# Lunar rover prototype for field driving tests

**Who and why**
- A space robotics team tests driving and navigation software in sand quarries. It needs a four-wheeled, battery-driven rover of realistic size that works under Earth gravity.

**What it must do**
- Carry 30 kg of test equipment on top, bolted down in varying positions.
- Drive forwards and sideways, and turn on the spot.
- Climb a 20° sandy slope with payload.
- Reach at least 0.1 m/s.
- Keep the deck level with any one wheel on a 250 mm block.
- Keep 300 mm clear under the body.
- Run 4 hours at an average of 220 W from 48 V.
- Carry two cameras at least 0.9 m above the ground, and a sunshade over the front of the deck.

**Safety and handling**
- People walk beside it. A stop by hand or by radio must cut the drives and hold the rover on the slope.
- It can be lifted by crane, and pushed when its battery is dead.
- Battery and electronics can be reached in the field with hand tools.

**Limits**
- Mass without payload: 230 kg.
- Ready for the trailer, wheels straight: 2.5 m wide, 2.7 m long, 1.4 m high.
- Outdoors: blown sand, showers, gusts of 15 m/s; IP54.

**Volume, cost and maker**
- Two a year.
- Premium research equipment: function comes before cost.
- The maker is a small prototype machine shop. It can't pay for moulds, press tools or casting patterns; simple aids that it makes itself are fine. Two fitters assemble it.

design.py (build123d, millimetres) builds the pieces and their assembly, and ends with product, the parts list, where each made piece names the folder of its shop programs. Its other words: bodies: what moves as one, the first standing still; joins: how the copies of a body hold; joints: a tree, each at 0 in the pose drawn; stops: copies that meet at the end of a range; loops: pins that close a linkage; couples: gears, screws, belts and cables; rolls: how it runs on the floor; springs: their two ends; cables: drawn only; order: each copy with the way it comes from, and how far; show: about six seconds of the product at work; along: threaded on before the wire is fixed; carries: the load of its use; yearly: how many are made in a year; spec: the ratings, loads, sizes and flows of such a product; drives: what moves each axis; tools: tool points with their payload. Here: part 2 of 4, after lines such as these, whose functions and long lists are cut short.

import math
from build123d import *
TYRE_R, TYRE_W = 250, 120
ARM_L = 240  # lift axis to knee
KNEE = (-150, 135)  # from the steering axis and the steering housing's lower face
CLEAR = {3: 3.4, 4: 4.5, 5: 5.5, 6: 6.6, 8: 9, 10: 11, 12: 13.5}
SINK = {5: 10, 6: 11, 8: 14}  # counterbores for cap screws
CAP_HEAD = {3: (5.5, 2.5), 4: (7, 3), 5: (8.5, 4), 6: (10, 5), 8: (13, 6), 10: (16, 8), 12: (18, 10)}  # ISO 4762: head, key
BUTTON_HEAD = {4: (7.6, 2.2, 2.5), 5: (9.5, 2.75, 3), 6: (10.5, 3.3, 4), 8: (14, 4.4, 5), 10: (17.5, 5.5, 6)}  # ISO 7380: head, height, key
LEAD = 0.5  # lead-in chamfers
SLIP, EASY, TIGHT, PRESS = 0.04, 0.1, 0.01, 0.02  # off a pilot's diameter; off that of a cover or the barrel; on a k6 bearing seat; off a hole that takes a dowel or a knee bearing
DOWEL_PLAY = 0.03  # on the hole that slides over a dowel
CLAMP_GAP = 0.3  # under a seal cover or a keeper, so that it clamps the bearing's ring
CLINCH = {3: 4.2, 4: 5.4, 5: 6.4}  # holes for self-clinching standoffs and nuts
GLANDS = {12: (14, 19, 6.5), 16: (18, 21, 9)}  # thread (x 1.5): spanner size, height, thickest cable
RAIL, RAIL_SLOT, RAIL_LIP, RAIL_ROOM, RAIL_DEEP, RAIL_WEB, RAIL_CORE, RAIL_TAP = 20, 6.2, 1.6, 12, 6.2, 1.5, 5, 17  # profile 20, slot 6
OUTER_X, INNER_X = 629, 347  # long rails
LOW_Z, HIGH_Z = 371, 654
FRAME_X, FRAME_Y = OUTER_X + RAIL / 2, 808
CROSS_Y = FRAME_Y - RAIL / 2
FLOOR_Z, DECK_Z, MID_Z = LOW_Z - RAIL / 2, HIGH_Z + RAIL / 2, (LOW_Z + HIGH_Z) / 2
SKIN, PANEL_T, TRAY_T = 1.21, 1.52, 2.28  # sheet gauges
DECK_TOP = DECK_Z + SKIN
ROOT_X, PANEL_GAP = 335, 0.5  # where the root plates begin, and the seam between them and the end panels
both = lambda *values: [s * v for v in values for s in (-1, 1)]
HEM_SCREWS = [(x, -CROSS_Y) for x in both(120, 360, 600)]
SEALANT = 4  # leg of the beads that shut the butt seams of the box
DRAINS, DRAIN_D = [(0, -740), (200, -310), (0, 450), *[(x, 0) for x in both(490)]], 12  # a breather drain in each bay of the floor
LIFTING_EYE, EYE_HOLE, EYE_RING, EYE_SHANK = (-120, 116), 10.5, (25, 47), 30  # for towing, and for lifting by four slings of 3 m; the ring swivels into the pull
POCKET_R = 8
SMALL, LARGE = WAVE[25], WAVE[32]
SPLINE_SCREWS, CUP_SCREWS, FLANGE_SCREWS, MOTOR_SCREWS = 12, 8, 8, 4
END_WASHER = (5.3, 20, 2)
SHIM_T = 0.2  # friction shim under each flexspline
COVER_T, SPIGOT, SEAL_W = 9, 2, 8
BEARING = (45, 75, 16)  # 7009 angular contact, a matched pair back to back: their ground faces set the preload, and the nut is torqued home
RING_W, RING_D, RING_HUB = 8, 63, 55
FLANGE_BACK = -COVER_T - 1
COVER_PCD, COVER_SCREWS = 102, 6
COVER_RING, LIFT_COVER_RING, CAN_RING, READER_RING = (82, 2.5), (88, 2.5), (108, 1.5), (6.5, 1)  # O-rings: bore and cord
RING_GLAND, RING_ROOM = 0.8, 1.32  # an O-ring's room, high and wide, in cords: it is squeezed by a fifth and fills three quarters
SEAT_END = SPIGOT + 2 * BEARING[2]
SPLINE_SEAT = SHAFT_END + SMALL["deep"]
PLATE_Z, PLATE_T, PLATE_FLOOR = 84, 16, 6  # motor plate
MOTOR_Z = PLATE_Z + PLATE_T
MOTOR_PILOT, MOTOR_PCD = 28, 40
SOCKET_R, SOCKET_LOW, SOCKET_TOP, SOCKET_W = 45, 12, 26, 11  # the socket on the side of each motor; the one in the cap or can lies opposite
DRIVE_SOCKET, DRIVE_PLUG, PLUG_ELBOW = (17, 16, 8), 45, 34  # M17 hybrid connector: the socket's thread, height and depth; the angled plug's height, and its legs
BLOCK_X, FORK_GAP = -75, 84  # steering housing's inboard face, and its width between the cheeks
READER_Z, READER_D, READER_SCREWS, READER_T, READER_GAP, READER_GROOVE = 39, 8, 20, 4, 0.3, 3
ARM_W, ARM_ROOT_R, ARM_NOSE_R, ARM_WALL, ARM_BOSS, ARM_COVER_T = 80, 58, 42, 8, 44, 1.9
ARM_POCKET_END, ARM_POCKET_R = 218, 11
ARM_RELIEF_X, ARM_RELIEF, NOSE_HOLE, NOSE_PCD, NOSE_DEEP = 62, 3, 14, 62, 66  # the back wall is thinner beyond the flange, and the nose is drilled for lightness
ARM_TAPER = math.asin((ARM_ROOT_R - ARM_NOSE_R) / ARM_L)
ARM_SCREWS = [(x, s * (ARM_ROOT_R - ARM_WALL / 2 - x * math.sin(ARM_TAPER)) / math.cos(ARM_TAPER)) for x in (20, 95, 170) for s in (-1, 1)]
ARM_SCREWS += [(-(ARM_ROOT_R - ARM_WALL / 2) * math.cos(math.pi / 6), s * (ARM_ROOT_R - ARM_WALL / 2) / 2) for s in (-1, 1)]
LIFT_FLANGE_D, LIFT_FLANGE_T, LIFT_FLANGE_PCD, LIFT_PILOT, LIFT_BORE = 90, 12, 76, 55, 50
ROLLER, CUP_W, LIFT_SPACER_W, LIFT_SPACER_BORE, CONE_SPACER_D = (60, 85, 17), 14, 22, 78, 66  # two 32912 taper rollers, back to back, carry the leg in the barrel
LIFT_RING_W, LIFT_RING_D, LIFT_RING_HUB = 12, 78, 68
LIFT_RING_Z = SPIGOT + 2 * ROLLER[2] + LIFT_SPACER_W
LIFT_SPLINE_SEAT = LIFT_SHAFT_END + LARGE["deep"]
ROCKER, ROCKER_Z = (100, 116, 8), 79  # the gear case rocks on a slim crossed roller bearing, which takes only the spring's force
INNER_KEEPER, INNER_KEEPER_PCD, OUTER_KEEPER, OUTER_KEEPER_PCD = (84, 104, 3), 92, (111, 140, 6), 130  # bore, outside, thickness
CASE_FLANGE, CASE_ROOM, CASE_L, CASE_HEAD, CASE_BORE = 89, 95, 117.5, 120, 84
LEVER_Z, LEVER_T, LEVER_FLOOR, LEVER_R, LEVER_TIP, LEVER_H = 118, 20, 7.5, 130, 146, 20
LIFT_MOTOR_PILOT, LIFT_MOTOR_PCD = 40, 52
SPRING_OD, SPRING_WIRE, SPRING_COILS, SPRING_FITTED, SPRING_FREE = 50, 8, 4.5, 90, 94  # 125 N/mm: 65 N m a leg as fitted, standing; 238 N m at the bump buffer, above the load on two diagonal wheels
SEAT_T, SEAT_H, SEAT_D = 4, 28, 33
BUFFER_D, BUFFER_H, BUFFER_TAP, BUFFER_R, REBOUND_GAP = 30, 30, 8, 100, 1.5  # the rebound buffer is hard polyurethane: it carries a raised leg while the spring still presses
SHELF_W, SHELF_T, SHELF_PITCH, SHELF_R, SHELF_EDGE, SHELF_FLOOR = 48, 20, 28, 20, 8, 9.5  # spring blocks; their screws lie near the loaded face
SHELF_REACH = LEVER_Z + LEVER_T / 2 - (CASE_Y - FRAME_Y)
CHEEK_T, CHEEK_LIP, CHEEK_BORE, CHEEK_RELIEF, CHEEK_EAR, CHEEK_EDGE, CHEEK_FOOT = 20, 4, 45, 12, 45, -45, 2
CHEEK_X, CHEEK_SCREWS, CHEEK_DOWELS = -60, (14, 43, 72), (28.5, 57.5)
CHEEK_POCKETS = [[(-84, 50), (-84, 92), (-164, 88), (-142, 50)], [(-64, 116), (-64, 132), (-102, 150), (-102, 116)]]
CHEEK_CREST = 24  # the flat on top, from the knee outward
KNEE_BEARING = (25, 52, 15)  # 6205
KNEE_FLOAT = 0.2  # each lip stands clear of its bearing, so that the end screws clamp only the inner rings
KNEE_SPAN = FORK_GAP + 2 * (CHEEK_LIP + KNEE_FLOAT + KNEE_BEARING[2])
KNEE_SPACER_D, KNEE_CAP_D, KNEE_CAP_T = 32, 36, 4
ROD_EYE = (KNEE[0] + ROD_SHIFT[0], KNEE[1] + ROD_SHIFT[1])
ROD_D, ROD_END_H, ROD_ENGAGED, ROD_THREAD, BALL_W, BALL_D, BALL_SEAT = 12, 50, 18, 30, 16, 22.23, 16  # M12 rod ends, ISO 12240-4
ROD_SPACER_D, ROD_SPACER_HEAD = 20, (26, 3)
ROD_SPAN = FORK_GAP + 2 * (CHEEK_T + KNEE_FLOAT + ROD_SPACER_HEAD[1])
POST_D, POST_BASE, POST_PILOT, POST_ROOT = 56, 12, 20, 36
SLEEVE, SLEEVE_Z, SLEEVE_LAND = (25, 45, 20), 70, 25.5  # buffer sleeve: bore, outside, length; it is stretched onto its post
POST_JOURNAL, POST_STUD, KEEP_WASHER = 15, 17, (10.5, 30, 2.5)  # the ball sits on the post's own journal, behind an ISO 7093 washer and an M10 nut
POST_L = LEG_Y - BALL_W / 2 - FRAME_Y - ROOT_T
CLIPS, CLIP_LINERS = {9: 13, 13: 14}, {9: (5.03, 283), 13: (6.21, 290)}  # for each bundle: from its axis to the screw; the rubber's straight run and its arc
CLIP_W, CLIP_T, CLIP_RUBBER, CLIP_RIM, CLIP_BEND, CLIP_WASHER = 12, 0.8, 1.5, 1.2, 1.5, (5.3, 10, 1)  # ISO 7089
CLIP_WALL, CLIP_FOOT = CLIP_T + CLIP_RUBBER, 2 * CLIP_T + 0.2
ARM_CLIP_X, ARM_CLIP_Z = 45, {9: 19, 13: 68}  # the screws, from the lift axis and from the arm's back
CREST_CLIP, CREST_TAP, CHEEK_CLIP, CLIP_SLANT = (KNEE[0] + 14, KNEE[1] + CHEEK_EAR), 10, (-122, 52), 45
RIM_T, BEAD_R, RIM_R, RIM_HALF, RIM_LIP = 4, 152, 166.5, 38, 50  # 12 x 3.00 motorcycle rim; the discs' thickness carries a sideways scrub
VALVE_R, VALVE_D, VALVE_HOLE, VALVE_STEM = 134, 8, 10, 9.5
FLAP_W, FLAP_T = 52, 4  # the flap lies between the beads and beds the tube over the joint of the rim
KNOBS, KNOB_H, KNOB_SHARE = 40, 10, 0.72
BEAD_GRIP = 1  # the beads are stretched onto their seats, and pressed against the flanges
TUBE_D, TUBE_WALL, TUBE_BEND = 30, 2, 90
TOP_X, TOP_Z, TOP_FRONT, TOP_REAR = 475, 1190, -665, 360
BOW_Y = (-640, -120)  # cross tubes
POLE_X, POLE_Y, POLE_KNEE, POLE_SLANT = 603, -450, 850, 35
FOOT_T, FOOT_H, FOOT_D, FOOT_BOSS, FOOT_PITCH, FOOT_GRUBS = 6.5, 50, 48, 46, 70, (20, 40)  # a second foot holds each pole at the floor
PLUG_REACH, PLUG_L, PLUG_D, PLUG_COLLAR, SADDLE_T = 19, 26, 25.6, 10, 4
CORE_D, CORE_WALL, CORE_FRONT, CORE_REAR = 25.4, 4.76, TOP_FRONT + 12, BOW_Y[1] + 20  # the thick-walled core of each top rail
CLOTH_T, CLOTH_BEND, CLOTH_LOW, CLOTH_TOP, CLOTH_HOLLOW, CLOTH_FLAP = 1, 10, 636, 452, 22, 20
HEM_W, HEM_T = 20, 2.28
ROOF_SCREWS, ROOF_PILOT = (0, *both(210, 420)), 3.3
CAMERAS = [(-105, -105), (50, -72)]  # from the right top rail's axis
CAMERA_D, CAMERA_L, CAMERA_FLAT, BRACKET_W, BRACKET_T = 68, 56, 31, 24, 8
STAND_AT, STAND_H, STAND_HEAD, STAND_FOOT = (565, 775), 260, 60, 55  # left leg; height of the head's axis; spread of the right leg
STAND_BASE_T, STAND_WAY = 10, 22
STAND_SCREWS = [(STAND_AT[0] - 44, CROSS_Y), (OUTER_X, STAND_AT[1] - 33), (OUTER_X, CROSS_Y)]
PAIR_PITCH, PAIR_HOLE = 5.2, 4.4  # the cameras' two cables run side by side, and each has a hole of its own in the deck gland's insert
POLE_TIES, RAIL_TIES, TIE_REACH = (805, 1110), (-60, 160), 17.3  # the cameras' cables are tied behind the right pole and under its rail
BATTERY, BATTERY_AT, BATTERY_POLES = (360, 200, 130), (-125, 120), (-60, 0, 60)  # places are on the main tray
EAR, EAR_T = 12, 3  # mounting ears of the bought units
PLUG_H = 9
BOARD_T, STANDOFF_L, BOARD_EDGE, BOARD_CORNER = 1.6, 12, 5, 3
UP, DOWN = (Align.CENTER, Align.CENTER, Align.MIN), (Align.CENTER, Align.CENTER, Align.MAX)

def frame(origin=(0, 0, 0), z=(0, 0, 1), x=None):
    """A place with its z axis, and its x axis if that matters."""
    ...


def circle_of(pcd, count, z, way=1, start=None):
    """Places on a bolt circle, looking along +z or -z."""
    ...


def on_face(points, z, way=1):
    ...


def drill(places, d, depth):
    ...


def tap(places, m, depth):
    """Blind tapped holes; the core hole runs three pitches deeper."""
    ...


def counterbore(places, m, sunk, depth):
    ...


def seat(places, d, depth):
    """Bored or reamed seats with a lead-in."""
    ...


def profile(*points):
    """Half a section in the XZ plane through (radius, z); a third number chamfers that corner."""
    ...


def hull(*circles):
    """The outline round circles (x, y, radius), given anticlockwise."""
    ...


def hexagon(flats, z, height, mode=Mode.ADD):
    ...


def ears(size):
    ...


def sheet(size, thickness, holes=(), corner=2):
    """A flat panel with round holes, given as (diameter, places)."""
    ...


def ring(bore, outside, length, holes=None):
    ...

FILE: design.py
def make_gear_case():  # rocks on the barrel's inner end, inside the box
    face, shoulder, room = ROCKER_Z + CLAMP_GAP, ROCKER_Z + ROCKER[2], (ROCKER[0] + ROCKER[1]) / 4
    with BuildPart() as case:
        revolve(profile((ROCKER[1] / 2, face, LEAD), (OUTER_KEEPER[1] / 2, face, LEAD), (OUTER_KEEPER[1] / 2, CASE_FLANGE, LEAD), (CASE_HEAD / 2, CASE_FLANGE), (CASE_HEAD / 2, CASE_L, LEAD),
                        (LARGE["od"] / 2, CASE_L, LEAD), (LARGE["od"] / 2, LIFT_SPLINE_SEAT), (CASE_BORE / 2, LIFT_SPLINE_SEAT), (CASE_BORE / 2, CASE_ROOM), (room, CASE_ROOM), (room, shoulder), (ROCKER[1] / 2, shoulder)), Axis.Z)
        drill(circle_of(OUTER_KEEPER_PCD, FLANGE_SCREWS, CASE_FLANGE), CLEAR[4], CASE_FLANGE - face)
        drill(circle_of(LARGE["pcd"], SPLINE_SCREWS, LIFT_SPLINE_SEAT), 5, LIFT_SPLINE_SEAT - CASE_ROOM)  # tapped M5
    return case.part


def make_spring_lever():  # carries the lift motor
    under = frame(z=(0, 0, -1))
    with BuildPart() as lever:
        with BuildSketch() as plan:
            Circle(CASE_HEAD / 2)
            Rectangle(LEVER_TIP, LEVER_H, align=(Align.MAX, Align.CENTER))
            fillet([v for v in plan.vertices() if -CASE_HEAD < v.X < 0 and abs(v.Y) > 1], 25)
        extrude(amount=LEVER_T)
        seat([under], LARGE["od"] + SLIP, LIFT_SPLINE_SEAT + LARGE["wide"] - LEVER_Z)
        drill([under], CASE_BORE, LEVER_T - LEVER_FLOOR)
        seat([frame((0, 0, LEVER_T))], LIFT_MOTOR_PILOT, LEVER_T)
        drill(circle_of(LARGE["pcd"], SPLINE_SCREWS, LEVER_T) + circle_of(LIFT_MOTOR_PCD, MOTOR_SCREWS, LEVER_T), CLEAR[5], LEVER_T)
        drill([frame((-LEVER_R, LEVER_H / 2, LEVER_T / 2), (0, 1, 0))], 8, LEVER_H)  # tapped M8
    return lever.part


def make_spring_block():
    with BuildPart() as block:
        with BuildSketch() as plan:
            with Locations((-SHELF_REACH, 0)):
                Rectangle(SHELF_REACH + SHELF_R, SHELF_W, align=(Align.MIN, Align.CENTER))
            fillet(plan.vertices().group_by(Axis.X)[-1], SHELF_R)
        extrude(amount=-SHELF_T)
        counterbore([frame((0, 0, -SHELF_T), (0, 0, -1))], 8, SHELF_T - SHELF_FLOOR, SHELF_T)
        tap([frame((-SHELF_REACH, y, -SHELF_EDGE), (-1, 0, 0)) for y in both(SHELF_PITCH / 2)], 8, 20)
    return block.part


def make_spring_seat():
    with BuildPart() as plate:
        revolve(profile((CLEAR[8] / 2, 0), (SPRING_OD / 2, 0, LEAD), (SPRING_OD / 2, SEAT_T, LEAD), (SEAT_D / 2, SEAT_T), (SEAT_D / 2, SEAT_H, 1.5), (SINK[8] / 2, SEAT_H), (SINK[8] / 2, SEAT_H - 12), (CLEAR[8] / 2, SEAT_H - 12)), Axis.Z)
    return plate.part


def make_suspension_spring():
    with BuildPart() as spring:
        Cylinder(SPRING_OD / 2, SPRING_FITTED, align=UP)
        Cylinder(SPRING_OD / 2 - SPRING_WIRE, SPRING_FITTED, align=UP, mode=Mode.SUBTRACT)
    return spring.part


# ================================================================ leg
def arm_side(x, inset=0):
    """The height of the arm's tapered side at x, or of a line so far inside it."""
    return (ARM_ROOT_R - inset - x * math.sin(ARM_TAPER)) / math.cos(ARM_TAPER)


def arm_clip_hole(z, side=1):
    return frame((ARM_CLIP_X, side * arm_side(ARM_CLIP_X), z), (math.sin(ARM_TAPER), side * math.cos(ARM_TAPER), 0), (0, 0, 1))


ARM_CLIP_HOLES = [arm_clip_hole(z, side) for z in ARM_CLIP_Z.values() for side in (-1, 1)]  # one arm serves both hands: the lower pair drains it


def make_arm():
    top, end, inset = ARM_W - ARM_COVER_T, ARM_POCKET_END - ARM_POCKET_R, ARM_WALL + ARM_POCKET_R
    half, near, far = arm_side(end, inset), ARM_RELIEF_X + ARM_POCKET_R, end - 1
    relief = hull(*[(x, s * arm_side(x, inset + 1), ARM_POCKET_R) for x, s in ((near, -1), (far, -1), (far, 1), (near, 1))])
    with BuildPart() as arm:
        extrude(hull((0, 0, ARM_ROOT_R), (ARM_L, 0, ARM_NOSE_R)), amount=top, dir=(0, 0, 1))
        with Locations((ARM_L, 0, 0)):
            Cylinder(ARM_BOSS / 2, ARM_W, align=UP)
        extrude(Pos(0, 0, ARM_WALL) * hull((0, 0, ARM_ROOT_R - ARM_WALL), (end, -half, ARM_POCKET_R), (end, half, ARM_POCKET_R)), amount=ARM_W, dir=(0, 0, 1), mode=Mode.SUBTRACT)
        extrude(Pos(0, 0, ARM_WALL) * relief, amount=ARM_RELIEF, dir=(0, 0, -1), mode=Mode.SUBTRACT)
        drill([Location((ARM_L, 0, top)) * Rot(0, 0, turn) * Location((NOSE_PCD / 2, 0)) for turn in (0, *both(45, 90))], NOSE_HOLE, NOSE_DEEP)
        drill(ARM_CLIP_HOLES, 5, ARM_WALL + 1)  # tapped M5
        seat([frame(z=(0, 0, -1))], LIFT_PILOT, ARM_WALL)
        drill(circle_of(LIFT_FLANGE_PCD, FLANGE_SCREWS, 0, -1), CLEAR[8], ARM_WALL)
        drill(on_face([(LIFT_FLANGE_PCD / 2, 0)], 0, -1), 6 + DOWEL_PLAY, ARM_WALL)  # reamed
        seat([frame((ARM_L, 0, ARM_W)), frame((ARM_L, 0, 0), (0, 0, -1))], KNEE_BEARING[0], ARM_W)
        tap(on_face(ARM_SCREWS, top), 4, 9.5)
    return arm.part


def make_arm_cover():
    with BuildPart() as cover:
        extrude(hull((0, 0, ARM_ROOT_R), (ARM_L, 0, ARM_NOSE_R)), amount=ARM_COVER_T, dir=(0, 0, 1))
        drill(on_face([(ARM_L, 0)], ARM_COVER_T), ARM_BOSS + 0.6, ARM_COVER_T)
        drill(on_face(ARM_SCREWS, ARM_COVER_T), CLEAR[4], ARM_COVER_T)
    return cover.part


def make_cheek_right():
    with BuildPart() as cheek:
        extrude(hull((*KNEE, CHEEK_EAR), (*ROD_EYE, ROD_EYE[1] - CHEEK_FOOT), (CHEEK_EDGE - 4, CHEEK_FOOT + 4, 4), (CHEEK_EDGE - 10, KNEE[1] + 2, 10), (KNEE[0] + CHEEK_CREST, CREST_CLIP[1] - 10, 10)), amount=CHEEK_T, dir=(0, 0, 1))
        for corners in CHEEK_POCKETS:
            extrude(Pos(0, 0, CHEEK_T) * hull(*[(x, y, POCKET_R) for x, y in corners]), amount=CHEEK_RELIEF, dir=(0, 0, -1), mode=Mode.SUBTRACT)
        tap([frame((*CREST_CLIP, CHEEK_T / 2), (0, 1, 0))], 5, CREST_TAP)
        drill(on_face([CHEEK_CLIP], CHEEK_T), 5, CHEEK_T)  # tapped M5
        seat(on_face([KNEE], CHEEK_T), KNEE_BEARING[1] - PRESS, CHEEK_T - CHEEK_LIP)
        drill(on_face([KNEE], CHEEK_T), CHEEK_BORE, CHEEK_T)
        counterbore(on_face([(CHEEK_X, y) for y in CHEEK_SCREWS], CHEEK_T), 8, 9, CHEEK_T)
        drill(on_face([(CHEEK_X, y) for y in CHEEK_DOWELS], CHEEK_T), 6 + DOWEL_PLAY, CHEEK_T)  # reamed
        seat(on_face([ROD_EYE], CHEEK_T), ROD_SPACER_D, CHEEK_T)  # reamed
    return cheek.part


def make_cheek_left():
    return mirror(make_cheek_right(), Plane.XZ)


def make_knee_pin():
    radius, half = (KNEE_BEARING[0] - 0.02) / 2, KNEE_SPAN / 2 - 0.5
    with BuildPart() as pin:
        revolve(profile((0, -half), (radius, -half, 1), (radius, half, 1), (0, half)), Axis.Z)
        tap([frame((0, 0, s * half), (0, 0, s)) for s in (-1, 1)], 10, 18)
    return pin.part


def make_knee_spacer():
    return ring(KNEE_BEARING[0] + 0.2, KNEE_SPACER_D, (FORK_GAP - ARM_W) / 2 + CHEEK_LIP + KNEE_FLOAT)


def make_knee_cap():
    with BuildPart() as cap:
        revolve(profile((CLEAR[10] / 2, 0), (KNEE_CAP_D / 2, 0, 0.3), (KNEE_CAP_D / 2, KNEE_CAP_T, 1.2), (CLEAR[10] / 2, KNEE_CAP_T)), Axis.Z)
    return cap.part


def post(*tip):
    """Pilot, foot, taper and the land for the buffer sleeve; tip goes on from the land's end."""
    pilot, land = (POST_PILOT - SLIP) / 2, SLEEVE_LAND / 2
    with BuildPart() as stem:
        revolve(profile((0, -5), (pilot, -5, LEAD), (pilot, 0), (POST_D / 2, 0, LEAD), (POST_D / 2, POST_BASE, LEAD), (POST_ROOT / 2, POST_BASE, 2), (land + 2, SLEEVE_Z), (land, SLEEVE_Z), *tip), Axis.Z)
        tap([frame((0, 0, -5), (0, 0, -1))], 12, 25)
    return stem.part


def make_rod_post():  # M10 at its tip
    journal, neck = (ROD_D - 0.02) / 2, POST_L + POST_JOURNAL
    return post((SLEEVE_LAND / 2, SLEEVE_Z + SLEEVE[2]), (BALL_SEAT / 2, POST_L), (journal, POST_L), (journal, neck, LEAD), (5, neck), (5, neck + POST_STUD, 1), (0, neck + POST_STUD))


def make_stop_post():
    end = SLEEVE_Z + SLEEVE[2] + 2
    return post((SLEEVE_LAND / 2, end, 2), (0, end))


def make_tie_rod():  # M12 at both ends
    half = ARM_L / 2 - ROD_END_H + ROD_ENGAGED
    with BuildPart() as rod:
        revolve(profile((0, -half), (ROD_D / 2, -half, 1), (ROD_D / 2, half, 1), (0, half)), Axis.Z)
    return rod.part


def make_rod_spacer():  # goes through its cheek from outside, and carries the bolt up to the ball
    length, bore, body = (ROD_SPAN - BALL_W) / 2, (ROD_D + 0.1) / 2, (ROD_SPACER_D - SLIP) / 2
    head, thick = ROD_SPACER_HEAD
    with BuildPart() as spacer:
        revolve(profile((bore, 0), (head / 2, 0, LEAD), (head / 2, thick, 0.3), (body, thick), (body, length - 8), (BALL_SEAT / 2, length), (bore, length)), Axis.Z)
    return spacer.part


# ================================================================ canopy
POLE_HIP = POLE_KNEE + (POLE_X - TOP_X) / math.tan(math.radians(POLE_SLANT))
POLE_LINE = [(0, 0), (0, POLE_KNEE - FLOOR_Z), (TOP_X - POLE_X, POLE_HIP - FLOOR_Z), (TOP_X - POLE_X, TOP_Z - PLUG_REACH - FLOOR_Z)]


def tube_section():
    with BuildSketch() as section:
        Circle(TUBE_D / 2)
        Circle(TUBE_D / 2 - TUBE_WALL, mode=Mode.SUBTRACT)
    return section.sketch


def make_canopy_pole():
    with BuildPart() as pole:
        with BuildLine(Plane.XZ) as line:
            FilletPolyline(*POLE_LINE, radius=TUBE_BEND)
        sweep(tube_section(), line.wire())
    return pole.part


RAIL_BOLTS = [frame((0, TUBE_D / 2, y - TOP_FRONT), (0, 1, 0)) for y in BOW_Y] + [frame((TUBE_D / 2, 0, POLE_Y - TOP_FRONT), (1, 0, 0))]


def make_canopy_rail():
    with BuildPart() as rail:
        extrude(tube_section(), amount=TOP_REAR - TOP_FRONT)
        drill(RAIL_BOLTS, CLEAR[8], TUBE_D)
    return rail.part


def make_rail_core():  # the three bolts clamp through it, and it doubles the rail over the pole
    with BuildPart() as bar:
        with Locations((0, 0, CORE_FRONT - TOP_FRONT)):
            Cylinder(CORE_D / 2, CORE_REAR - CORE_FRONT, align=UP)
            Cylinder(CORE_D / 2 - CORE_WALL, CORE_REAR - CORE_FRONT, align=UP, mode=Mode.SUBTRACT)
        drill(RAIL_BOLTS, CLEAR[8], TUBE_D)
    return bar.part


def make_cross_tube():
    with BuildPart() as tube:
        extrude(tube_section(), amount=TOP_X - PLUG_REACH, both=True)
        drill([frame((TUBE_D / 2, 0, z), (1, 0, 0)) for z in ROOF_SCREWS], ROOF_PILOT, TUBE_WALL + 1)
    return tube.part


def plug_profile():  # tapped M8 through
    return profile((4, -PLUG_L), (PLUG_D / 2, -PLUG_L, 1), (PLUG_D / 2, 0), (TUBE_D / 2, 0), (TUBE_D / 2, PLUG_COLLAR, 0.3), (4, PLUG_COLLAR))


def make_saddle_plug():
    with BuildPart() as plug:
        revolve(plug_profile(), Axis.Z)
        with Locations(frame((0, 0, PLUG_REACH), (1, 0, 0))):
            Cylinder(TUBE_D / 2, 2 * TUBE_D, mode=Mode.SUBTRACT)
    return plug.part


def make_canopy_foot():
    edge = FRAME_X - POLE_X
    with BuildPart() as foot:
        with BuildSketch():
            with Locations(((edge - FOOT_D / 2) / 2, 0)):
                RectangleRounded(edge + FOOT_D / 2, FOOT_PITCH + 20, 6)
        extrude(amount=FOOT_T)
        Cylinder(FOOT_BOSS / 2, FOOT_H, align=UP)
        seat([frame((0, 0, FOOT_H))], TUBE_D + 0.3, FOOT_H)
        drill(on_face([(OUTER_X - POLE_X, y) for y in both(FOOT_PITCH / 2)], FOOT_T), CLEAR[5], FOOT_T)
        drill([frame((-FOOT_BOSS / 2, 0, z), (-1, 0, 0)) for z in FOOT_GRUBS], 8, 10)  # tapped M8
    return foot.part


# The cover's middle line, in y and z: hem, bend, slope, over the front tube, roof, and down behind the rear tube.
HEM_END = -CROSS_Y + HEM_W / 2 + 1
CLOTH_WRAP, CLOTH_CURL = (TUBE_D + CLOTH_T) / 2, CLOTH_BEND + CLOTH_T / 2
CURL_AT, BOW_AT = Vector(HEM_END, DECK_TOP + CLOTH_T + CLOTH_BEND), Vector(BOW_Y[0], TOP_Z)
CLOTH_SLOPE = math.atan2((BOW_AT - CURL_AT).Y, (BOW_AT - CURL_AT).X) + math.asin((CLOTH_WRAP + CLOTH_CURL) / (BOW_AT - CURL_AT).length)
CLOTH_RUN = math.sqrt((BOW_AT - CURL_AT).length ** 2 - (CLOTH_WRAP + CLOTH_CURL) ** 2)


def cover_notch():
    """What is cut from one side of the slope, seen square to it: x across, y up the slope."""
    with BuildSketch() as notch:
        with BuildLine():
            SagittaArc((CLOTH_LOW, 0), (CLOTH_TOP, CLOTH_RUN), CLOTH_HOLLOW)
            Polyline((CLOTH_TOP, CLOTH_RUN), (CLOTH_LOW + 1, CLOTH_RUN), (CLOTH_LOW + 1, 0), (CLOTH_LOW, 0))
        make_face()
    return notch.sketch


def make_cover():
    up, out = Vector(math.cos(CLOTH_SLOPE), math.sin(CLOTH_SLOPE)), Vector(-math.sin(CLOTH_SLOPE), math.cos(CLOTH_SLOPE))
    start, foot, crest = Vector(HEM_END, DECK_TOP + CLOTH_T / 2), CURL_AT - out * CLOTH_CURL, BOW_AT + out * CLOTH_WRAP
    roof, back = TOP_Z + CLOTH_WRAP, BOW_Y[1] + CLOTH_WRAP
    slope = Plane((0, foot.X, foot.Y), x_dir=(1, 0, 0), z_dir=(0, out.X, out.Y))
    with BuildPart() as cover:
        with BuildSketch(Plane.YZ):
            with BuildLine():
                Line((-FRAME_Y, start.Y), start)
                TangentArc(start, foot, tangent=(1, 0))
                Line(foot, crest)
            trace(line_width=CLOTH_T)
        extrude(amount=CLOTH_LOW, both=True)
        extrude(slope * (cover_notch() + mirror(cover_notch(), Plane.YZ, mode=Mode.PRIVATE)), amount=CLOTH_T, both=True, mode=Mode.SUBTRACT)
        with BuildSketch(Plane.YZ):
            with BuildLine():
                TangentArc(crest, (BOW_Y[0], roof), tangent=up)
                Line((BOW_Y[0], roof), (BOW_Y[1], roof))
                TangentArc((BOW_Y[1], roof), (back, TOP_Z), tangent=(1, 0))
                Line((back, TOP_Z), (back, TOP_Z - CLOTH_FLAP))
            trace(line_width=CLOTH_T)
        extrude(amount=CLOTH_TOP, both=True)
        drill(on_face(HEM_SCREWS, DECK_TOP + CLOTH_T), CLEAR[5], CLOTH_T)
        drill(on_face([(x, y) for x in ROOF_SCREWS for y in BOW_Y], roof + CLOTH_T / 2), CLEAR[4], 2 * CLOTH_T)
    return cover.part


def make_hem_strip():
    return sheet((2 * CLOTH_LOW, HEM_W), HEM_T, [(CLEAR[5], [(x, 0) for x, _ in HEM_SCREWS])])


def make_camera_bracket():
    (x1, y1), (x2, y2) = [(x, y + CAMERA_FLAT) for x, y in CAMERAS]
    with BuildPart() as bracket:
        with BuildSketch():
            Polygon((x1 - 16, y1), (x1 + 36, y1), (x1 + 72, y2), (x2 + 16, y2), (x2 + 16, y2 + BRACKET_T), (x2 - 16, y2 + BRACKET_T), (14, -8), (-14, -4), (x1 + 16, y1 + BRACKET_T), (x1 - 16, y1 + BRACKET_T), align=None)
        extrude(amount=BRACKET_W / 2, both=True)
        with Locations((0, 0, -BRACKET_W / 2)):
            Cylinder(TUBE_D / 2 + 4, 2 * BRACKET_W, align=UP)
        drill([frame((0, 0, 1.5 * BRACKET_W))], TUBE_D + 0.4, 2 * BRACKET_W - 4)
        drill([frame((x, y + BRACKET_T, 0), (0, 1, 0)) for x, y in ((x1, y1), (x2, y2))], CLEAR[6], BRACKET_T)
    return bracket.part


def make_sensor_stand():
    hip, screws = Vector(22, 0, STAND_H - 10), [(x - STAND_AT[0], y - STAND_AT[1]) for x, y in STAND_SCREWS]
    strut = frame((STAND_FOOT, 0, 0), tuple((hip - Vector(STAND_FOOT, 0, 0)).normalized()), (0, 1, 0))
    with BuildPart() as stand:
        with Locations(frame((-34, 0, STAND_H), (1, 0, 0))):
            Cylinder(STAND_HEAD / 2, 84, align=UP)
        fillet(stand.edges().filter_by(GeomType.CIRCLE).sort_by(Axis.X)[-1], 20)
        Cone(20, 25, STAND_H, align=UP)
        with Locations(strut):
            Cone(14, 23, STAND_H - 10, align=UP)
        extrude(hull((*screws[0], 9), (0, 0, 28), (*screws[1], 9), (*screws[2], 9)), amount=STAND_BASE_T, dir=(0, 0, 1))
        split(bisect_by=Plane.XY)
        drill([frame((0, 0, STAND_H))], STAND_WAY, STAND_H)
        drill([frame((-26, 0, STAND_H), (-1, 0, 0))], STAND_HEAD - 20, 54)
        drill([frame((-34, 0, STAND_H), (-1, 0, 0))], 30.4, 8)
        drill(on_face(screws, STAND_BASE_T), CLEAR[5], STAND_BASE_T)
    return stand.part


# ================================================================ bought parts
def make_screw(standard, d, length):
    with BuildPart() as screw:
        shank = [(0, -length), (d / 2, -length, 0.1 * d), (d / 2, 0)]
        if standard == "ISO4762":
            head, key = CAP_HEAD[d]
            revolve(profile(*shank, (head / 2, 0), (head / 2, d, 0.08 * d), (0, d)), Axis.Z)
            hexagon(key, 0.45 * d, d, Mode.SUBTRACT)
        elif standard == "ISO7380":
            head, high, key = BUTTON_HEAD[d]
            revolve(profile(*shank, (head / 2, 0), (head / 2, 0.15 * high), (0.4 * head, 0.62 * high), (0.65 * key, high), (0, high)), Axis.Z)
            hexagon(key, 0.4 * high, d, Mode.SUBTRACT)
        elif standard == "ISO4017":
            revolve(profile(*shank, (0, 0)), Axis.Z)
            hexagon(1.6 * d, 0, 0.64 * d)
        elif standard == "ISO4026":
            revolve(profile(*shank, (0, 0)), Axis.Z)
            hexagon(d / 2, -0.4 * length, d, Mode.SUBTRACT)
        else:
            revolve(profile((0, -length), (0.4, -length), (d / 2, 0.8 * d - length), (d / 2, 0), (4, 0), (4, 3.4, 1.4), (0, 3.4)), Axis.Z)
    return screw.part


def make_nut(d, flats, height):
    with BuildPart() as nut:
        hexagon(flats, 0, height)
        drill([frame((0, 0, height))], d, height)
    return nut.part


def make_dowel(d, length):
    with BuildPart() as pin:
        revolve(profile((0, 0), (d / 2, 0, 0.1 * d), (d / 2, length, 0.1 * d), (0, length)), Axis.Z)
    return pin.part


def make_slot_nut():
    """Its sprung ball presses on the slot's floor, and keeps it at its place while the screw is out."""
    with BuildPart() as nut:
        with BuildSketch(Plane.YZ.offset(-4)):
            Polygon((-5, 0), (-5, -2.1), (-4, -3.1), (4, -3.1), (5, -2.1), (5, 0), (2.9, 0), (2.9, 1.3), (-2.9, 1.3), (-2.9, 0), align=None)
        extrude(amount=11.5)
        Hole(2.5)
        with Locations((5, 0, RAIL_LIP - RAIL_DEEP + 1.8)):
            Sphere(1.8)
    return nut.part


def make_o_ring(bore, cord):
    with BuildPart() as seal:
        Torus((bore + cord) / 2, cord / 2)
    return seal.part


def make_lifting_eye():
    bore, outside = EYE_RING
    with BuildPart() as eye:
        with Locations(frame((0, 0, 4 + outside / 2), (0, 1, 0))):
            Torus((bore + outside) / 4, (outside - bore) / 4)
        revolve(profile((0, -EYE_SHANK), (5, -EYE_SHANK, 1), (5, 0), (12.5, 0), (12.5, 7), (9, 13), (0, 13)), Axis.Z)
    return eye.part


def make_breather_drain():
    with BuildPart() as plug:
        revolve(profile((0, -6), (DRAIN_D / 2, -6, 0.7), (DRAIN_D / 2, 0), (8, 0), (8, 8, 1.5), (0, 8)), Axis.Z)
        hexagon(17, 0, 4)
    return plug.part


def bead(length, *section):
    """Sealant along y, with its section in x and z."""
    with BuildPart() as sealant:
        extrude(profile(*section), amount=length / 2, both=True)
    return sealant.part


def make_panel_seam():
    return bead(DECK_Z - FLOOR_Z, (-PANEL_GAP, 0), (0, 0), (0, PANEL_T + SEALANT), (-SEALANT, PANEL_T), (-PANEL_GAP, PANEL_T))


def make_corner_seam():
    return bead(HIGH_Z - LOW_Z - RAIL, (0, 0), (SEALANT, 0), (0, SEALANT))


def make_pole_seam():
    with BuildPart() as sealant:
        revolve(profile((TUBE_D / 2, 0), (TUBE_D / 2 + SEALANT, 0), (TUBE_D / 2, SEALANT)), Axis.Z)
    return sealant.part


def make_hole_plug():
    with BuildPart() as plug:
        shank, bore = VALVE_HOLE / 2 - 0.05, VALVE_HOLE / 2 - 1.1
        revolve(profile((0, 0), (bore, 0), (bore, -9), (shank - 0.5, -9), (shank + 0.35, -RIM_T - 0.6), (shank, -RIM_T), (shank, 0), (6.5, 0), (6.5, 1.5, 0.5), (0, 1.5)), Axis.Z)
        with Locations((0, 0, -0.8)):
            for turn in (0, 90):
                Box(2 * VALVE_HOLE, 1.4, 9, rotation=(0, 0, turn), align=DOWN, mode=Mode.SUBTRACT)
    return plug.part

def make_standoff():
    with BuildPart() as post:
        Cylinder(CLINCH[3] / 2, STANDOFF_L, align=UP)
        Hole(1.5)
    return post.part


def make_clinch_nut(m, outside):
    with BuildPart() as nut:
        revolve(profile((m / 2, -0.9), (CLINCH[m] / 2, -0.9), (CLINCH[m] / 2, 0), (outside / 2, 0), (outside / 2, 2), (m / 2, 2)), Axis.Z)
    return nut.part


def make_friction_shim(wave):
    with BuildPart() as shim:
        with BuildSketch():
            Circle(wave["boss"] / 2)
            Circle(wave["bore"] / 2 + 0.1, mode=Mode.SUBTRACT)
        extrude(amount=-SHIM_T)
        drill(circle_of(wave["boss_pcd"], CUP_SCREWS, 0), CLEAR[wave["screw"]], SHIM_T)
    return shim.part


def make_saddle_washer():
    with BuildPart() as washer:
        with Locations((0, 0, TUBE_D / 2 + SADDLE_T)):
            Cylinder(11, 11, align=DOWN)
        with Locations(frame(z=(1, 0, 0))):
            Cylinder(TUBE_D / 2, 2 * TUBE_D, mode=Mode.SUBTRACT)
        drill([frame((0, 0, TUBE_D))], CLEAR[8], TUBE_D)
    return washer.part


def make_grommet():
    with BuildPart() as grommet:
        revolve(profile((6, -3.5, 0.4), (10.5, -3.5, 0.8), (10.5, -1.5), (8, -1.5), (8, 0), (10.5, 0), (10.5, 2, 0.8), (6, 2, 0.4)), Axis.Z)
    return grommet.part


def make_cable_tie():
    """Closed round a tube and two cables."""
    loop = lambda out: hull((0, 0, TUBE_D / 2 + out), (0, TIE_REACH - 2, 5.5 + out))
    with BuildPart() as tie:
        extrude(loop(1.3), amount=2.4, both=True)
        with Locations((-TUBE_D / 2 - 0.5, 0, 0)):
            Box(5.6, 8, 7.9, align=(Align.MAX, Align.CENTER, Align.CENTER))
        extrude(loop(0), amount=2.4, both=True, mode=Mode.SUBTRACT)
    return tie.part


def make_gland(m, twin=False):
    flats, high, cable = GLANDS[m]
    with BuildPart() as gland:
        revolve(profile((0, -6), (m / 2, -6, 0.7), (m / 2, 0), (0.47 * flats, 0), (0.47 * flats, high, 0.18 * flats), (0, high)), Axis.Z)
        hexagon(flats, 0, 0.24 * high)
        hexagon(flats, 0.3 * high, 0.34 * high)
        if twin:
            with GridLocations(PAIR_PITCH, 0, 2, 1):
                Hole(PAIR_HOLE / 2)
        else:
            Hole(cable / 2 + 0.2)
    return gland.part


def make_drive_socket():
    """Screws into cap or can from outside, on its own seal."""
    thread, high, deep = DRIVE_SOCKET
    with BuildPart() as socket:
        revolve(profile((0, -deep), (6, -deep), (6, -6), (8, -6, 0.7), (8, 0), (thread / 2, 0), (thread / 2, high, 0.6), (0, high)), Axis.Z)
        hexagon(19, 0, 4)
    return socket.part


def make_drive_plug():
    thread, high, _ = DRIVE_SOCKET
    with BuildPart() as plug:
        revolve(profile((thread / 2, high / 2), (10.5, high / 2, 0.6), (10.5, 23, 0.6), (9, 23), (9, DRIVE_PLUG, 2), (0, DRIVE_PLUG), (0, high), (thread / 2, high)), Axis.Z)
        with Locations(frame((0, 0, PLUG_ELBOW), (-1, 0, 0))):
            Cylinder(8, PLUG_ELBOW, align=UP)
    return plug.part


def make_inner_ring(bore, outside, wide):
    """With the row of balls as a ridge."""
    mid, ball = (bore + outside) / 4, (outside - bore) / 8
    with BuildPart() as race:
        revolve(profile((bore / 2, 0, 0.3), (mid - 0.6 * ball, 0), (mid - 0.6 * ball, wide / 2 - ball), (mid, wide / 2 - ball), (mid + ball, wide / 2), (mid, wide / 2 + ball),
                        (mid - 0.6 * ball, wide / 2 + ball), (mid - 0.6 * ball, wide), (bore / 2, wide, 0.3)), Axis.Z)
    return race.part


def make_outer_ring(bore, outside, wide):
    mid, ball = (bore + outside) / 4 + 0.04, (outside - bore) / 8
    with BuildPart() as race:
        revolve(profile((mid, 0), (outside / 2, 0, 0.3), (outside / 2, wide, 0.3), (mid, wide), (mid, wide / 2 + ball), (mid + ball, wide / 2), (mid, wide / 2 - ball)), Axis.Z)
    return race.part


def make_roller_cone():
    """Inner ring with its rollers, the large end on z = 0."""
    bore, _, wide = ROLLER
    with BuildPart() as cone:
        revolve(profile((bore / 2, 0, 0.3), (35.5, 0), (35.5, wide - CUP_W), (40.3, wide - CUP_W), (37.6, wide - 1.4), (33, wide - 1.4), (33, wide), (bore / 2, wide, 0.3)), Axis.Z)
    return cone.part


def make_roller_cup():
    _, outside, wide = ROLLER
    with BuildPart() as cup:
        revolve(profile((40.34, wide - CUP_W), (outside / 2, wide - CUP_W, 0.3), (outside / 2, wide, 0.3), (37.34, wide)), Axis.Z)
    return cup.part


def make_knee_bearing_inner():
    return ring(KNEE_BEARING[0], 33.6, KNEE_BEARING[2])


def make_knee_bearing_outer():
    """With its two rubber seals."""
    with BuildPart() as race:
        wide = KNEE_BEARING[2]
        revolve(profile((16.83, 0.6), (22.5, 0.6), (22.5, 0), (KNEE_BEARING[1] / 2, 0, 0.3), (KNEE_BEARING[1] / 2, wide, 0.3), (22.5, wide), (22.5, wide - 0.6), (16.83, wide - 0.6)), Axis.Z)
    return race.part


def make_shaft_seal(shaft, outside):
    """The dust lip at z = 0, the sprung lip behind it, and grease between the two."""
    r = shaft / 2
    with BuildPart() as seal:
        revolve(profile((r, 0), (r + 0.6, 0), (r + 1.6, 0.6), (r + 2.6, 0), (outside / 2, 0, 0.4), (outside / 2, SEAL_W, 0.6), (outside / 2 - 2, SEAL_W), (outside / 2 - 2, 2), (r + 2.6, 2), (r + 2.6, SEAL_W - 1),
                        (r + 1, SEAL_W - 1), (r, SEAL_W - 2), (r, SEAL_W - 2.6), (r + 1.2, 2), (r, 0.6)), Axis.Z)
    return seal.part


def make_lock_nut(thread, outside, wide, _):
    """A radial set screw presses a threaded insert onto the shaft; only its socket is drawn."""
    with BuildPart() as nut:
        revolve(profile((thread / 2, 0), (outside / 2 - 4.5, 0), (outside / 2, 2.6), (outside / 2, wide), (thread / 2, wide)), Axis.Z)
        with PolarLocations(outside / 2, 4):
            Box(5, 6, 3 * wide, mode=Mode.SUBTRACT)
        screw = Rot(0, 0, 45) * frame((outside / 2, 0, wide - 5), (1, 0, 0))
        drill([screw], 6, 0.8)
        drill([screw], 3.4, 3.5)
    return nut.part


def make_encoder_ring(bore, hub, outside, wide):
    with BuildPart() as disc:
        revolve(profile((bore / 2 + 0.02, 0), (hub / 2, 0), (hub / 2, wide - 7), (outside / 2, wide - 7), (outside / 2, wide), (bore / 2 + 0.02, wide)), Axis.Z)
    return disc.part


def make_reader(face, ring_d):
    """A flanged read head with a groove for its O-ring; its cable leaves the back of the flange."""
    floor, half = READER_D / 2 + 0.1 - RING_GLAND * READER_RING[1], 0.7 * READER_RING[1]
    with BuildPart() as reader:
        with BuildSketch():
            SlotCenterToCenter(READER_SCREWS, 10, rotation=90)
        extrude(amount=READER_T)
        Cylinder(READER_D / 2, face - ring_d / 2 - READER_GAP, align=DOWN)
        revolve(profile((floor, -READER_GROOVE - half), (READER_D, -READER_GROOVE - half), (READER_D, half - READER_GROOVE), (floor, half - READER_GROOVE)), Axis.Z, mode=Mode.SUBTRACT)
        drill(on_face([(0, y) for y in both(READER_SCREWS / 2)], READER_T), CLEAR[3], READER_T)
    return reader.part


def make_circular_spline(wave):
    return ring(wave["teeth"] + 0.1, wave["od"], wave["wide"], (wave["pcd"], SPLINE_SCREWS, CLEAR[wave["screw"]]))


def make_flexspline(wave):
    r, low, boss = wave["teeth"] / 2 - 0.2, -wave["deep"], wave["boss"] / 2
    with BuildPart() as cup:
        revolve(profile((wave["bore"] / 2, low), (boss, low), (boss, low + 0.4), (r - 0.4, low + 0.4, 2.6), (r - 0.4, -1), (r, 0), (r, wave["wide"]), (r - 1.2, wave["wide"]), (r - 1.2, low + 1.2, 2.2),
                        (boss, low + 1.2), (boss, low + wave["boss_t"]), (wave["bore"] / 2, low + wave["boss_t"])), Axis.Z)
        drill(circle_of(wave["boss_pcd"], CUP_SCREWS, low, -1), CLEAR[wave["screw"]], wave["boss_t"])
    return cup.part


def make_wave_generator(wave):
    r, top, bore = wave["teeth"] / 2 - 1.5, wave["wide"] - 0.3, wave["shaft"] / 2
    with BuildPart() as plug:
        revolve(profile((bore, 0), (r, 0), (r, top), (r - 2, top), (r - 2, top - 2), (r - 6, top - 2), (r - 6, top), (wave["hub"] / 2, top), (wave["hub"] / 2, wave["wide"] + wave["hub_up"]), (bore, wave["wide"] + wave["hub_up"])), Axis.Z)
        Box(bore + wave["key_up"], wave["key"], 3 * wave["wide"], align=(Align.MIN, Align.CENTER, Align.MIN), mode=Mode.SUBTRACT)
    return plug.part


def make_gear_motor(stages, pilot, pcd, m, wave):
    """Gearhead, motor, brake and encoder, from the mounting face on z = 0."""
    with BuildPart() as case:
        Cylinder((pilot - 0.02) / 2, 3, align=DOWN)
        z = 0
        for d, length in stages:
            revolve(profile((0, z), (d / 2, z, LEAD), (d / 2, z + length, LEAD), (0, z + length)), Axis.Z)
            z += length
        with Locations((0, 0, SOCKET_LOW)):
            Box(SOCKET_R + 6, SOCKET_W, SOCKET_TOP - SOCKET_LOW, align=(Align.MAX, Align.CENTER, Align.MIN))
        drill([frame((0, 0, -3), (0, 0, -1))], wave["shaft"] + 4.06, 21)
        drill(circle_of(pcd, MOTOR_SCREWS, 0, -1), m, 10)
    return case.part


def make_gear_motor_shaft(wave, shoulder):
    """With its key; shoulder is the wave generator's seat below the mounting face."""
    end, radius = -shoulder - wave["wide"] - wave["hub_up"] + 0.3, wave["shaft"] / 2 - 0.01
    with BuildPart() as shaft:
        revolve(profile((0, end), (radius, end, LEAD), (radius, -shoulder), (wave["shaft"] / 2 + 2, -shoulder), (wave["shaft"] / 2 + 2, 17.95), (0, 17.95)), Axis.Z)
        with Locations((0, 0, end + 1)):
            Box(radius + wave["key_up"] - 0.2, wave["key"] - 0.02, wave["wide"] + 2, align=(Align.MIN, Align.CENTER, Align.MIN))
        drill([frame((0, 0, end), (0, 0, -1))], 5, 12.5)
    return shaft.part


def make_buffer(d, high, stud=0):
    """With an M8 stud, or else a tapped hole."""
    with BuildPart() as buffer:
        revolve(profile((0, 0), (d / 2, 0), (d / 2, high, d / 15), (0, high)), Axis.Z)
        if stud:
            Cylinder(4, stud, align=DOWN)
        else:
            drill([frame(z=(0, 0, -1))], 8, BUFFER_TAP)
    return buffer.part


def make_rod_end():
    with BuildPart() as body:
        with Locations(frame(z=(0, 1, 0))):
            Cylinder(15, 12)
        fillet(body.edges().filter_by(GeomType.CIRCLE), 1.5)
        revolve(profile((0, -ROD_END_H), (8.75, -ROD_END_H), (8.75, -22), (5.5, -13), (0, -13)), Axis.Z)
        hexagon(19, -ROD_END_H, 6.5)
        drill([frame((0, 0, -ROD_END_H), (0, 0, -1))], ROD_D, 22)
        Sphere(BALL_D / 2 + 0.03, mode=Mode.SUBTRACT)
    return body.part


def make_rod_end_ball():
    with BuildPart() as ball:
        Sphere(BALL_D / 2)
        Box(2 * BALL_D, BALL_W, 2 * BALL_D, mode=Mode.INTERSECT)
        drill([frame((0, BALL_W, 0), (0, 1, 0))], ROD_D, 2 * BALL_W)
    return ball.part


def make_tyre():
    """Carcass with four rows of knobs, and the inner tube with its valve."""
    half, base, heel, bead, toe = TYRE_W / 2, TYRE_R - KNOB_H, RIM_R + 1, BEAD_R - BEAD_GRIP, RIM_HALF + BEAD_GRIP
    inner_row = [(base - 6, 3), (TYRE_R, 3), (TYRE_R, 10), (TYRE_R - 5, 27), (base - 9, 27)]
    outer_row = [(base - 12, 34), (TYRE_R - 8, 34), (TYRE_R - 15, 46), (TYRE_R - 28, half), (base - 28, half), (base - 32, half - 10), (base - 20, half - 14)]
    with BuildPart() as tyre:
        with BuildSketch(Plane.XZ):
            with BuildLine():
                side = [(heel, toe), (bead + 3.5, toe), (bead, toe - 3.5), (bead, FLAP_W / 2), (BEAD_R + FLAP_T, FLAP_W / 2)]
                Polyline(*side, *[(r, -z) for r, z in reversed(side)])
                for s in (-1, 1):
                    ThreePointArc((heel, s * toe), (base - 42, s * (half - 4)), (base - 18, s * (half - 10)))
                ThreePointArc((base - 18, 10 - half), (base, 0), (base - 18, half - 10))
            make_face()
            with Locations((BEAD_R + 44, 0)):
                Ellipse(36, half - 12, mode=Mode.SUBTRACT)
        revolve(axis=Axis.Z)
        pitch, knobs = 360 / KNOBS, []
        for row, shift in ((inner_row, 0), (outer_row, pitch / 2)):
            for s in (-1, 1):
                knob = Solid.revolve(profile(*[(r, s * z) for r, z in row]), KNOB_SHARE * pitch, Axis.Z)
                knobs += [knob.rotate(Axis.Z, (k - KNOB_SHARE / 2) * pitch + shift) for k in range(KNOBS)]
        add(knobs)
        with Locations(frame((VALVE_R - 5, 0, 0), (1, 0, 0))):
            Cylinder(VALVE_STEM / 2, BEAD_R + FLAP_T - VALVE_R + 7, align=UP)
        with Locations((VALVE_R, 0, 0)):
            Cylinder(VALVE_D / 2, RIM_LIP, align=UP)
    return tyre.part


def make_tube_flap():
    with BuildPart() as flap:
        revolve(profile((BEAD_R, -FLAP_W / 2), (BEAD_R + FLAP_T, -FLAP_W / 2, 2), (BEAD_R + FLAP_T, FLAP_W / 2, 2), (BEAD_R, FLAP_W / 2)), Axis.Z)
        drill([frame((BEAD_R + FLAP_T, 0, 0), (1, 0, 0))], VALVE_STEM + 1, 2 * FLAP_T)
    return flap.part


def make_clip_band(d):
    """On z = 0; the cable runs along y above x = 0, and the screw stands at +x."""
    loop, bend, end = d / 2 + CLIP_RUBBER + CLIP_T / 2, CLIP_BEND + CLIP_T / 2, CLIPS[d] + CLIP_W / 2
    axis, upper = loop + CLIP_T / 2, CLIP_FOOT - CLIP_T / 2
    fall = math.degrees(math.asin((axis - upper - bend) / (loop + bend)))
    knee = (loop + bend) * math.cos(math.radians(fall))
    with BuildPart() as band:
        with BuildLine(Plane.XZ) as path:
            Line((end, CLIP_T / 2), (0, CLIP_T / 2))
            CenterArc((0, axis), loop, -90, -270 - fall)
            CenterArc((knee, upper + bend), bend, 180 - fall, 90 + fall)
            Line((knee, upper), (end, upper))
        with BuildSketch(Plane((end, 0, CLIP_T / 2), x_dir=(0, 1, 0), z_dir=(-1, 0, 0))):
            Rectangle(CLIP_W, CLIP_T)
        sweep(path=path.line)
        drill(on_face([(CLIPS[d], 0)], CLIP_FOOT), CLIP_WASHER[0], CLIP_FOOT)
        fillet(band.edges().filter_by(Axis.Z).group_by(Axis.X)[-1], 0.4 * CLIP_W)
    return band.part


def make_clip_liner(d):
    """A channel that grips the band's edges; the screw presses its lips flat on the face below."""
    run, arc = CLIP_LINERS[d]
    with BuildPart() as liner:
        with BuildSketch(Plane.YZ) as channel:
            with Locations((0, (CLIP_WALL - CLIP_T) / 2)):
                Rectangle(CLIP_W + 2 * CLIP_RIM, CLIP_WALL + CLIP_T)
            with Locations((0, CLIP_T / 2)):
                Rectangle(CLIP_W + 0.1, CLIP_T + 0.1, mode=Mode.SUBTRACT)
            with Locations((0, -0.5)):
                Rectangle(CLIP_W - 4, 1.2, mode=Mode.SUBTRACT)
        extrude(amount=run)
        revolve(channel.sketch, axis=Axis((0, 0, d / 2 + CLIP_WALL), (0, 1, 0)), revolution_arc=arc)
        split(bisect_by=Plane.XY)
    return liner.part


def make_tube_cap():
    with BuildPart() as cap:
        revolve(profile((0, -10), (TUBE_D / 2 - TUBE_WALL + 0.3, -10, 1), (TUBE_D / 2 - TUBE_WALL + 0.3, 0), (TUBE_D / 2, 0), (TUBE_D / 2, 5, 2), (0, 5)), Axis.Z)
    return cap.part


def make_camera():
    with BuildPart() as camera:
        Cylinder(CAMERA_D / 2, CAMERA_L)
        fillet(camera.edges().filter_by(GeomType.CIRCLE), 9)
        with Locations((CAMERA_FLAT, 0, 0)):
            Box(CAMERA_D, CAMERA_D, CAMERA_L, align=(Align.MIN, Align.CENTER, Align.CENTER), mode=Mode.SUBTRACT)
        Cylinder(17, CAMERA_L / 2 + 12, align=UP)
        drill([frame((0, 0, CAMERA_L / 2 + 12))], 27, 4)
        Cylinder(7, CAMERA_L / 2 + 8, align=DOWN)
        drill([frame((CAMERA_FLAT, 0, 0), (1, 0, 0))], 6, 10)
    return camera.part


def make_sun_sensor():
    with BuildPart() as sensor:
        Cylinder(24, 46, align=UP)
        fillet(sensor.edges().sort_by(Axis.Z)[-1], 16)
        Cylinder(15, 8, align=DOWN)
    return sensor.part


def make_antenna():
    with BuildPart() as antenna:
        revolve(profile((0, -12), (8, -12, 1), (8, 0), (28, 0), (28, 58, 6), (10, 72), (4, 95), (3, 200, 1), (0, 200)), Axis.Z)
    return antenna.part


def panel_unit(front, block):
    """A device for a 22 mm hole: its front as a half section, and what lies behind the fixing ring."""
    with BuildPart() as unit:
        revolve(profile((0, -12), (11, -12), (11, 0), *front), Axis.Z)
        with Locations((0, 0, -12)):
            Cylinder(9.5, block, align=DOWN)
    return unit.part


def make_stop_button():
    return panel_unit([(14.75, 0), (14.75, 11), (9, 11), (9, 20), (20, 20), (20, 39, 6), (0, 39)], 35)


def make_reset_button():
    return panel_unit([(14.75, 0), (14.75, 11, 1), (11, 11), (11, 10), (0, 10)], 35)


def make_isolator():
    with BuildPart() as switch:
        add(panel_unit([(24, 0), (24, 14, 2), (0, 14)], 35))
        Box(44, 10, 32, align=UP)
    return switch.part


def make_panel_socket():
    return panel_unit([(15, 0), (15, 4), (12, 4), (12, 18, 1), (0, 18)], 14)


def make_battery():
    with BuildPart() as pack:
        Box(*BATTERY, align=UP)
        fillet(pack.edges().filter_by(Axis.Z), 8)
        with Locations(*[(BATTERY[0] / 2 - 30, y, BATTERY[2]) for y in BATTERY_POLES]):
            Cylinder(9, PLUG_H, align=UP)
    return pack.part


def ports(size, count):
    """Plugs in a row on a unit's top."""
    return [(k + 0.5) * size[0] / count - size[0] / 2 for k in range(count)]


def make_unit(size, count):
    """A cased unit with two mounting ears and keyed plugs."""
    with BuildPart() as unit:
        Box(*size, align=UP)
        chamfer(unit.edges().group_by(Axis.Z)[-1], 1.5)
        Box(size[0] + 2 * EAR, size[1] / 2, EAR_T, align=UP)
        with Locations(*[(x, 0, size[2]) for x in ports(size, count)]):
            Box(min(size[0] / count - 5, 16), size[1] / 2.5, PLUG_H, align=UP)
        drill(on_face([(x, 0) for x in ears(size)], EAR_T), CLEAR[4], EAR_T)
    return unit.part


# ================================================================ where each copy goes, and in what order
places, bodies, root_plates = {}, {"frame": []}, {}
joins, joints, loops, couples, drives, springs, stops, wheels, cables = ([] for _ in range(9))
X, Y, Z = (1, 0, 0), (0, 1, 0), (0, 0, 1)
minus = lambda v: tuple(-c for c in v)
listed = lambda v: [round(c, 4) + 0.0 for c in v]
at_z = lambda z, way=1: frame((0, 0, z), (0, 0, way))


class Bench:
    """Steps of assembly in one frame. The legs are laid out for the front right corner; hand mirrors them in x and y."""

    def __init__(self, base=Location(), hand=(1, 1), tag="", steps=None):
        self.base, self.hand, self.tag, self.steps = base, hand, tag, [] if steps is None else steps
        self.side = ("right", "left") if hand[0] == hand[1] else ("left", "right")

    def at(self, place):
        return Bench(self.base * place, self.hand, self.tag, self.steps)

    def aside(self, place=Location()):
        return Bench(self.base * place, self.hand, self.tag)

    def place(self, place=Location()):
        plane = Plane(self.base * place)
        origin, x, z = [Vector(v.X * self.hand[0], v.Y * self.hand[1], v.Z) for v in (plane.origin, plane.x_dir, plane.z_dir)]
        return Location(Plane(origin, x_dir=x, z_dir=z))

    def point(self, *xyz):
        return listed(self.place(Location(xyz)).position)

    def way(self, v):
        return listed(Plane(self.place(frame(z=v))).z_dir)

    def copy(self, piece, body, place):
        places.setdefault(piece, []).append(self.place(place))
        name = f"{piece}-{len(places[piece])}"
        bodies.setdefault(body, []).append(name)
        return name

    def step(self, names, way, travel):
        self.steps.append({"put": names, "from": self.way(way), "travel": travel} if self.steps else {"put": names})
        return names

    def put(self, piece, body, place=Location(), way=Z, travel=150):
        return self.step([self.copy(piece, body, place)], way, travel)[0]

    def several(self, piece, body, spots, way=None, travel=150):
        """Screws and the like come in along their own axis."""
        return self.step([self.copy(piece, body, spot) for spot in spots], way or tuple(Plane(spots[0]).z_dir), travel)

    def unit(self, parts, place, way, travel=150):
        return self.step([self.copy(piece, body, place) for piece, body in parts], way, travel)

    def seal(self, piece, place, *between):
        """A bead of sealant, laid where it stays."""
        name = self.copy(piece, "frame", place)
        self.steps.append({"put": [name], "in_place": "poured"})
        joins.extend([name, other, "glue"] for other in between)

    def take(self, group, name, way, travel=250):
        self.steps.append({"group": f"{name} {self.tag}".strip(), "steps": group.steps})
        self.steps.append({"put": [f"@{name} {self.tag}".strip()], "from": self.way(way), "travel": travel})

    def hinge(self, name, on, moves, at, axis, **more):
        joints.append({"name": name, "type": "hinge", "on": on, "moves": moves, "at": self.point(*at), "axis": axis, **more})


def shaft_group(bench, axis, fixed, turning):
    """Output shaft with its seals, cover, bearings and lock nut."""
    group, cover = bench.aside(), bench.aside()
    lift = axis == "lift"
    shaft = group.put("Lift shaft" if lift else "Output shaft", turning[0], turning[1])
    if lift:
        joins.append([group.put("Dowel 6x24", turning[0], turning[1] * frame((LIFT_FLANGE_PCD / 2, 0, FLANGE_BACK - 1), minus(Z)), minus(Z)), shaft, "press"])
    lid = cover.put("Lift seal cover" if lift else "Seal cover", fixed)
    joins.append([cover.put("Lift seal" if lift else "Shaft seal", fixed, at_z(-COVER_T), minus(Z)), lid, "press"])
    cover.put("Lift cover O-ring" if lift else "Cover O-ring", fixed, at_z(-RING_GLAND * COVER_RING[1] / 2))
    group.take(cover, f"{axis} cover", Z)
    kind, wide, far = ("Taper roller bearing", ROLLER[2], at_z(LIFT_RING_Z, -1)) if lift else ("Angular contact bearing", BEARING[2], at_z(SPIGOT + BEARING[2]))
    rings = [(f"{kind} inner ring", turning[0]), (f"{kind} outer ring", fixed)]
    joins.append([group.unit(rings, at_z(SPIGOT), Z)[0], shaft, "press"])
    if lift:
        group.put("Cone spacer", turning[0], at_z(SPIGOT + wide))
        group.put("Lift bearing spacer", fixed, at_z(SPIGOT + wide))
    joins.append([group.unit(rings, far, Z)[0], shaft, "press"])
    group.put({"lift": "Lift encoder ring", "steer": "Steering encoder ring", "wheel": "Nut spacer"}[axis], turning[0], at_z(LIFT_RING_Z if lift else SEAT_END))
    group.put("Lift lock nut" if lift else "Lock nut", turning[0], at_z(LIFT_RING_Z + LIFT_RING_W if lift else SEAT_END + RING_W))
    bench.take(group, f"{axis} shaft", minus(Z))
    bench.several("Cap screw M4x16, thread lock", fixed, circle_of(COVER_PCD, COVER_SCREWS, -COVER_T, -1))


def reader(bench, name, body, face, z):
    head = bench.aside(frame((-face, 0, z), minus(X), Z))
    head.put(f"{name} encoder reader", body)
    head.put("Reader O-ring", body, at_z(-READER_GROOVE), minus(Z), 60)
    bench.take(head, f"{name.lower()} reader", minus(X), 100)
    bench.several("Cap screw M3x10", body, [frame((-face - READER_T, y, z), minus(X)) for y in both(READER_SCREWS / 2)])


def gearing(bench, axis, fixed, turning, carrier, ratio):
    """Strain wave set and gear motor behind an output shaft; carrier is the bench on which the motor's plate stands."""
    lift, name, rotor = axis == "lift", {"lift": "Lift", "steer": "Steering", "wheel": "Wheel"}[axis], f"{axis} rotor {bench.tag}"
    wave, spline, motor_z = (LARGE, LIFT_SPLINE_SEAT, LEVER_Z + LEVER_T) if lift else (SMALL, SPLINE_SEAT, MOTOR_Z)
    output, ring_z = bench.at(turning[1]), spline - wave["deep"] + wave["boss_t"]
    output.put("Lift friction shim" if lift else "Friction shim", turning[0], at_z(spline - wave["deep"]))
    cup = output.put(f"{name} flexspline", turning[0], at_z(spline))
    output.put("Lift clamp ring" if lift else "Clamp ring", turning[0], at_z(ring_z))
    output.several("Cap screw M5x20, thread lock" if lift else "Cap screw M4x16, thread lock", turning[0], circle_of(wave["boss_pcd"], CUP_SCREWS, ring_z + wave["ring"]))
    bench.put(f"{name} circular spline", fixed, at_z(spline))
    motor = carrier.unit([(f"{name} motor", fixed), (f"{name} motor shaft", rotor)], at_z(motor_z), Z)
    carrier.several("Cap screw M5x16, thread lock" if lift else "Cap screw M4x12, thread lock", fixed, circle_of(LIFT_MOTOR_PCD if lift else MOTOR_PCD, MOTOR_SCREWS, motor_z - (LEVER_FLOOR if lift else PLATE_FLOOR), -1))
    plug = carrier.put(f"{name} wave generator", rotor, at_z(spline), minus(Z))
    carrier.put("End washer", rotor, at_z(spline, -1), minus(Z))
    carrier.put("Cap screw M5x12, thread lock", rotor, at_z(spline - END_WASHER[2], -1), minus(Z))
    bench.take(carrier, f"{axis} motor", Z)
    bench.several("Cap screw M5x40" if lift else "Cap screw M4x30", fixed, circle_of(wave["pcd"], SPLINE_SCREWS, motor_z))
    joint = f"{axis} {bench.tag}"
    bench.hinge(rotor, fixed, rotor, (0, 0, spline), next(j["axis"] for j in joints if j["name"] == joint))
    # The ratio is the strain wave set's alone: the planetary stage lies inside the gear motor.
    couples.append({"follows": rotor, "drive": joint, "ratio": -ratio, "between": [plug, cup], "unit": True})
    drives.append({"joint": joint, "by": motor, **RATINGS[axis]})
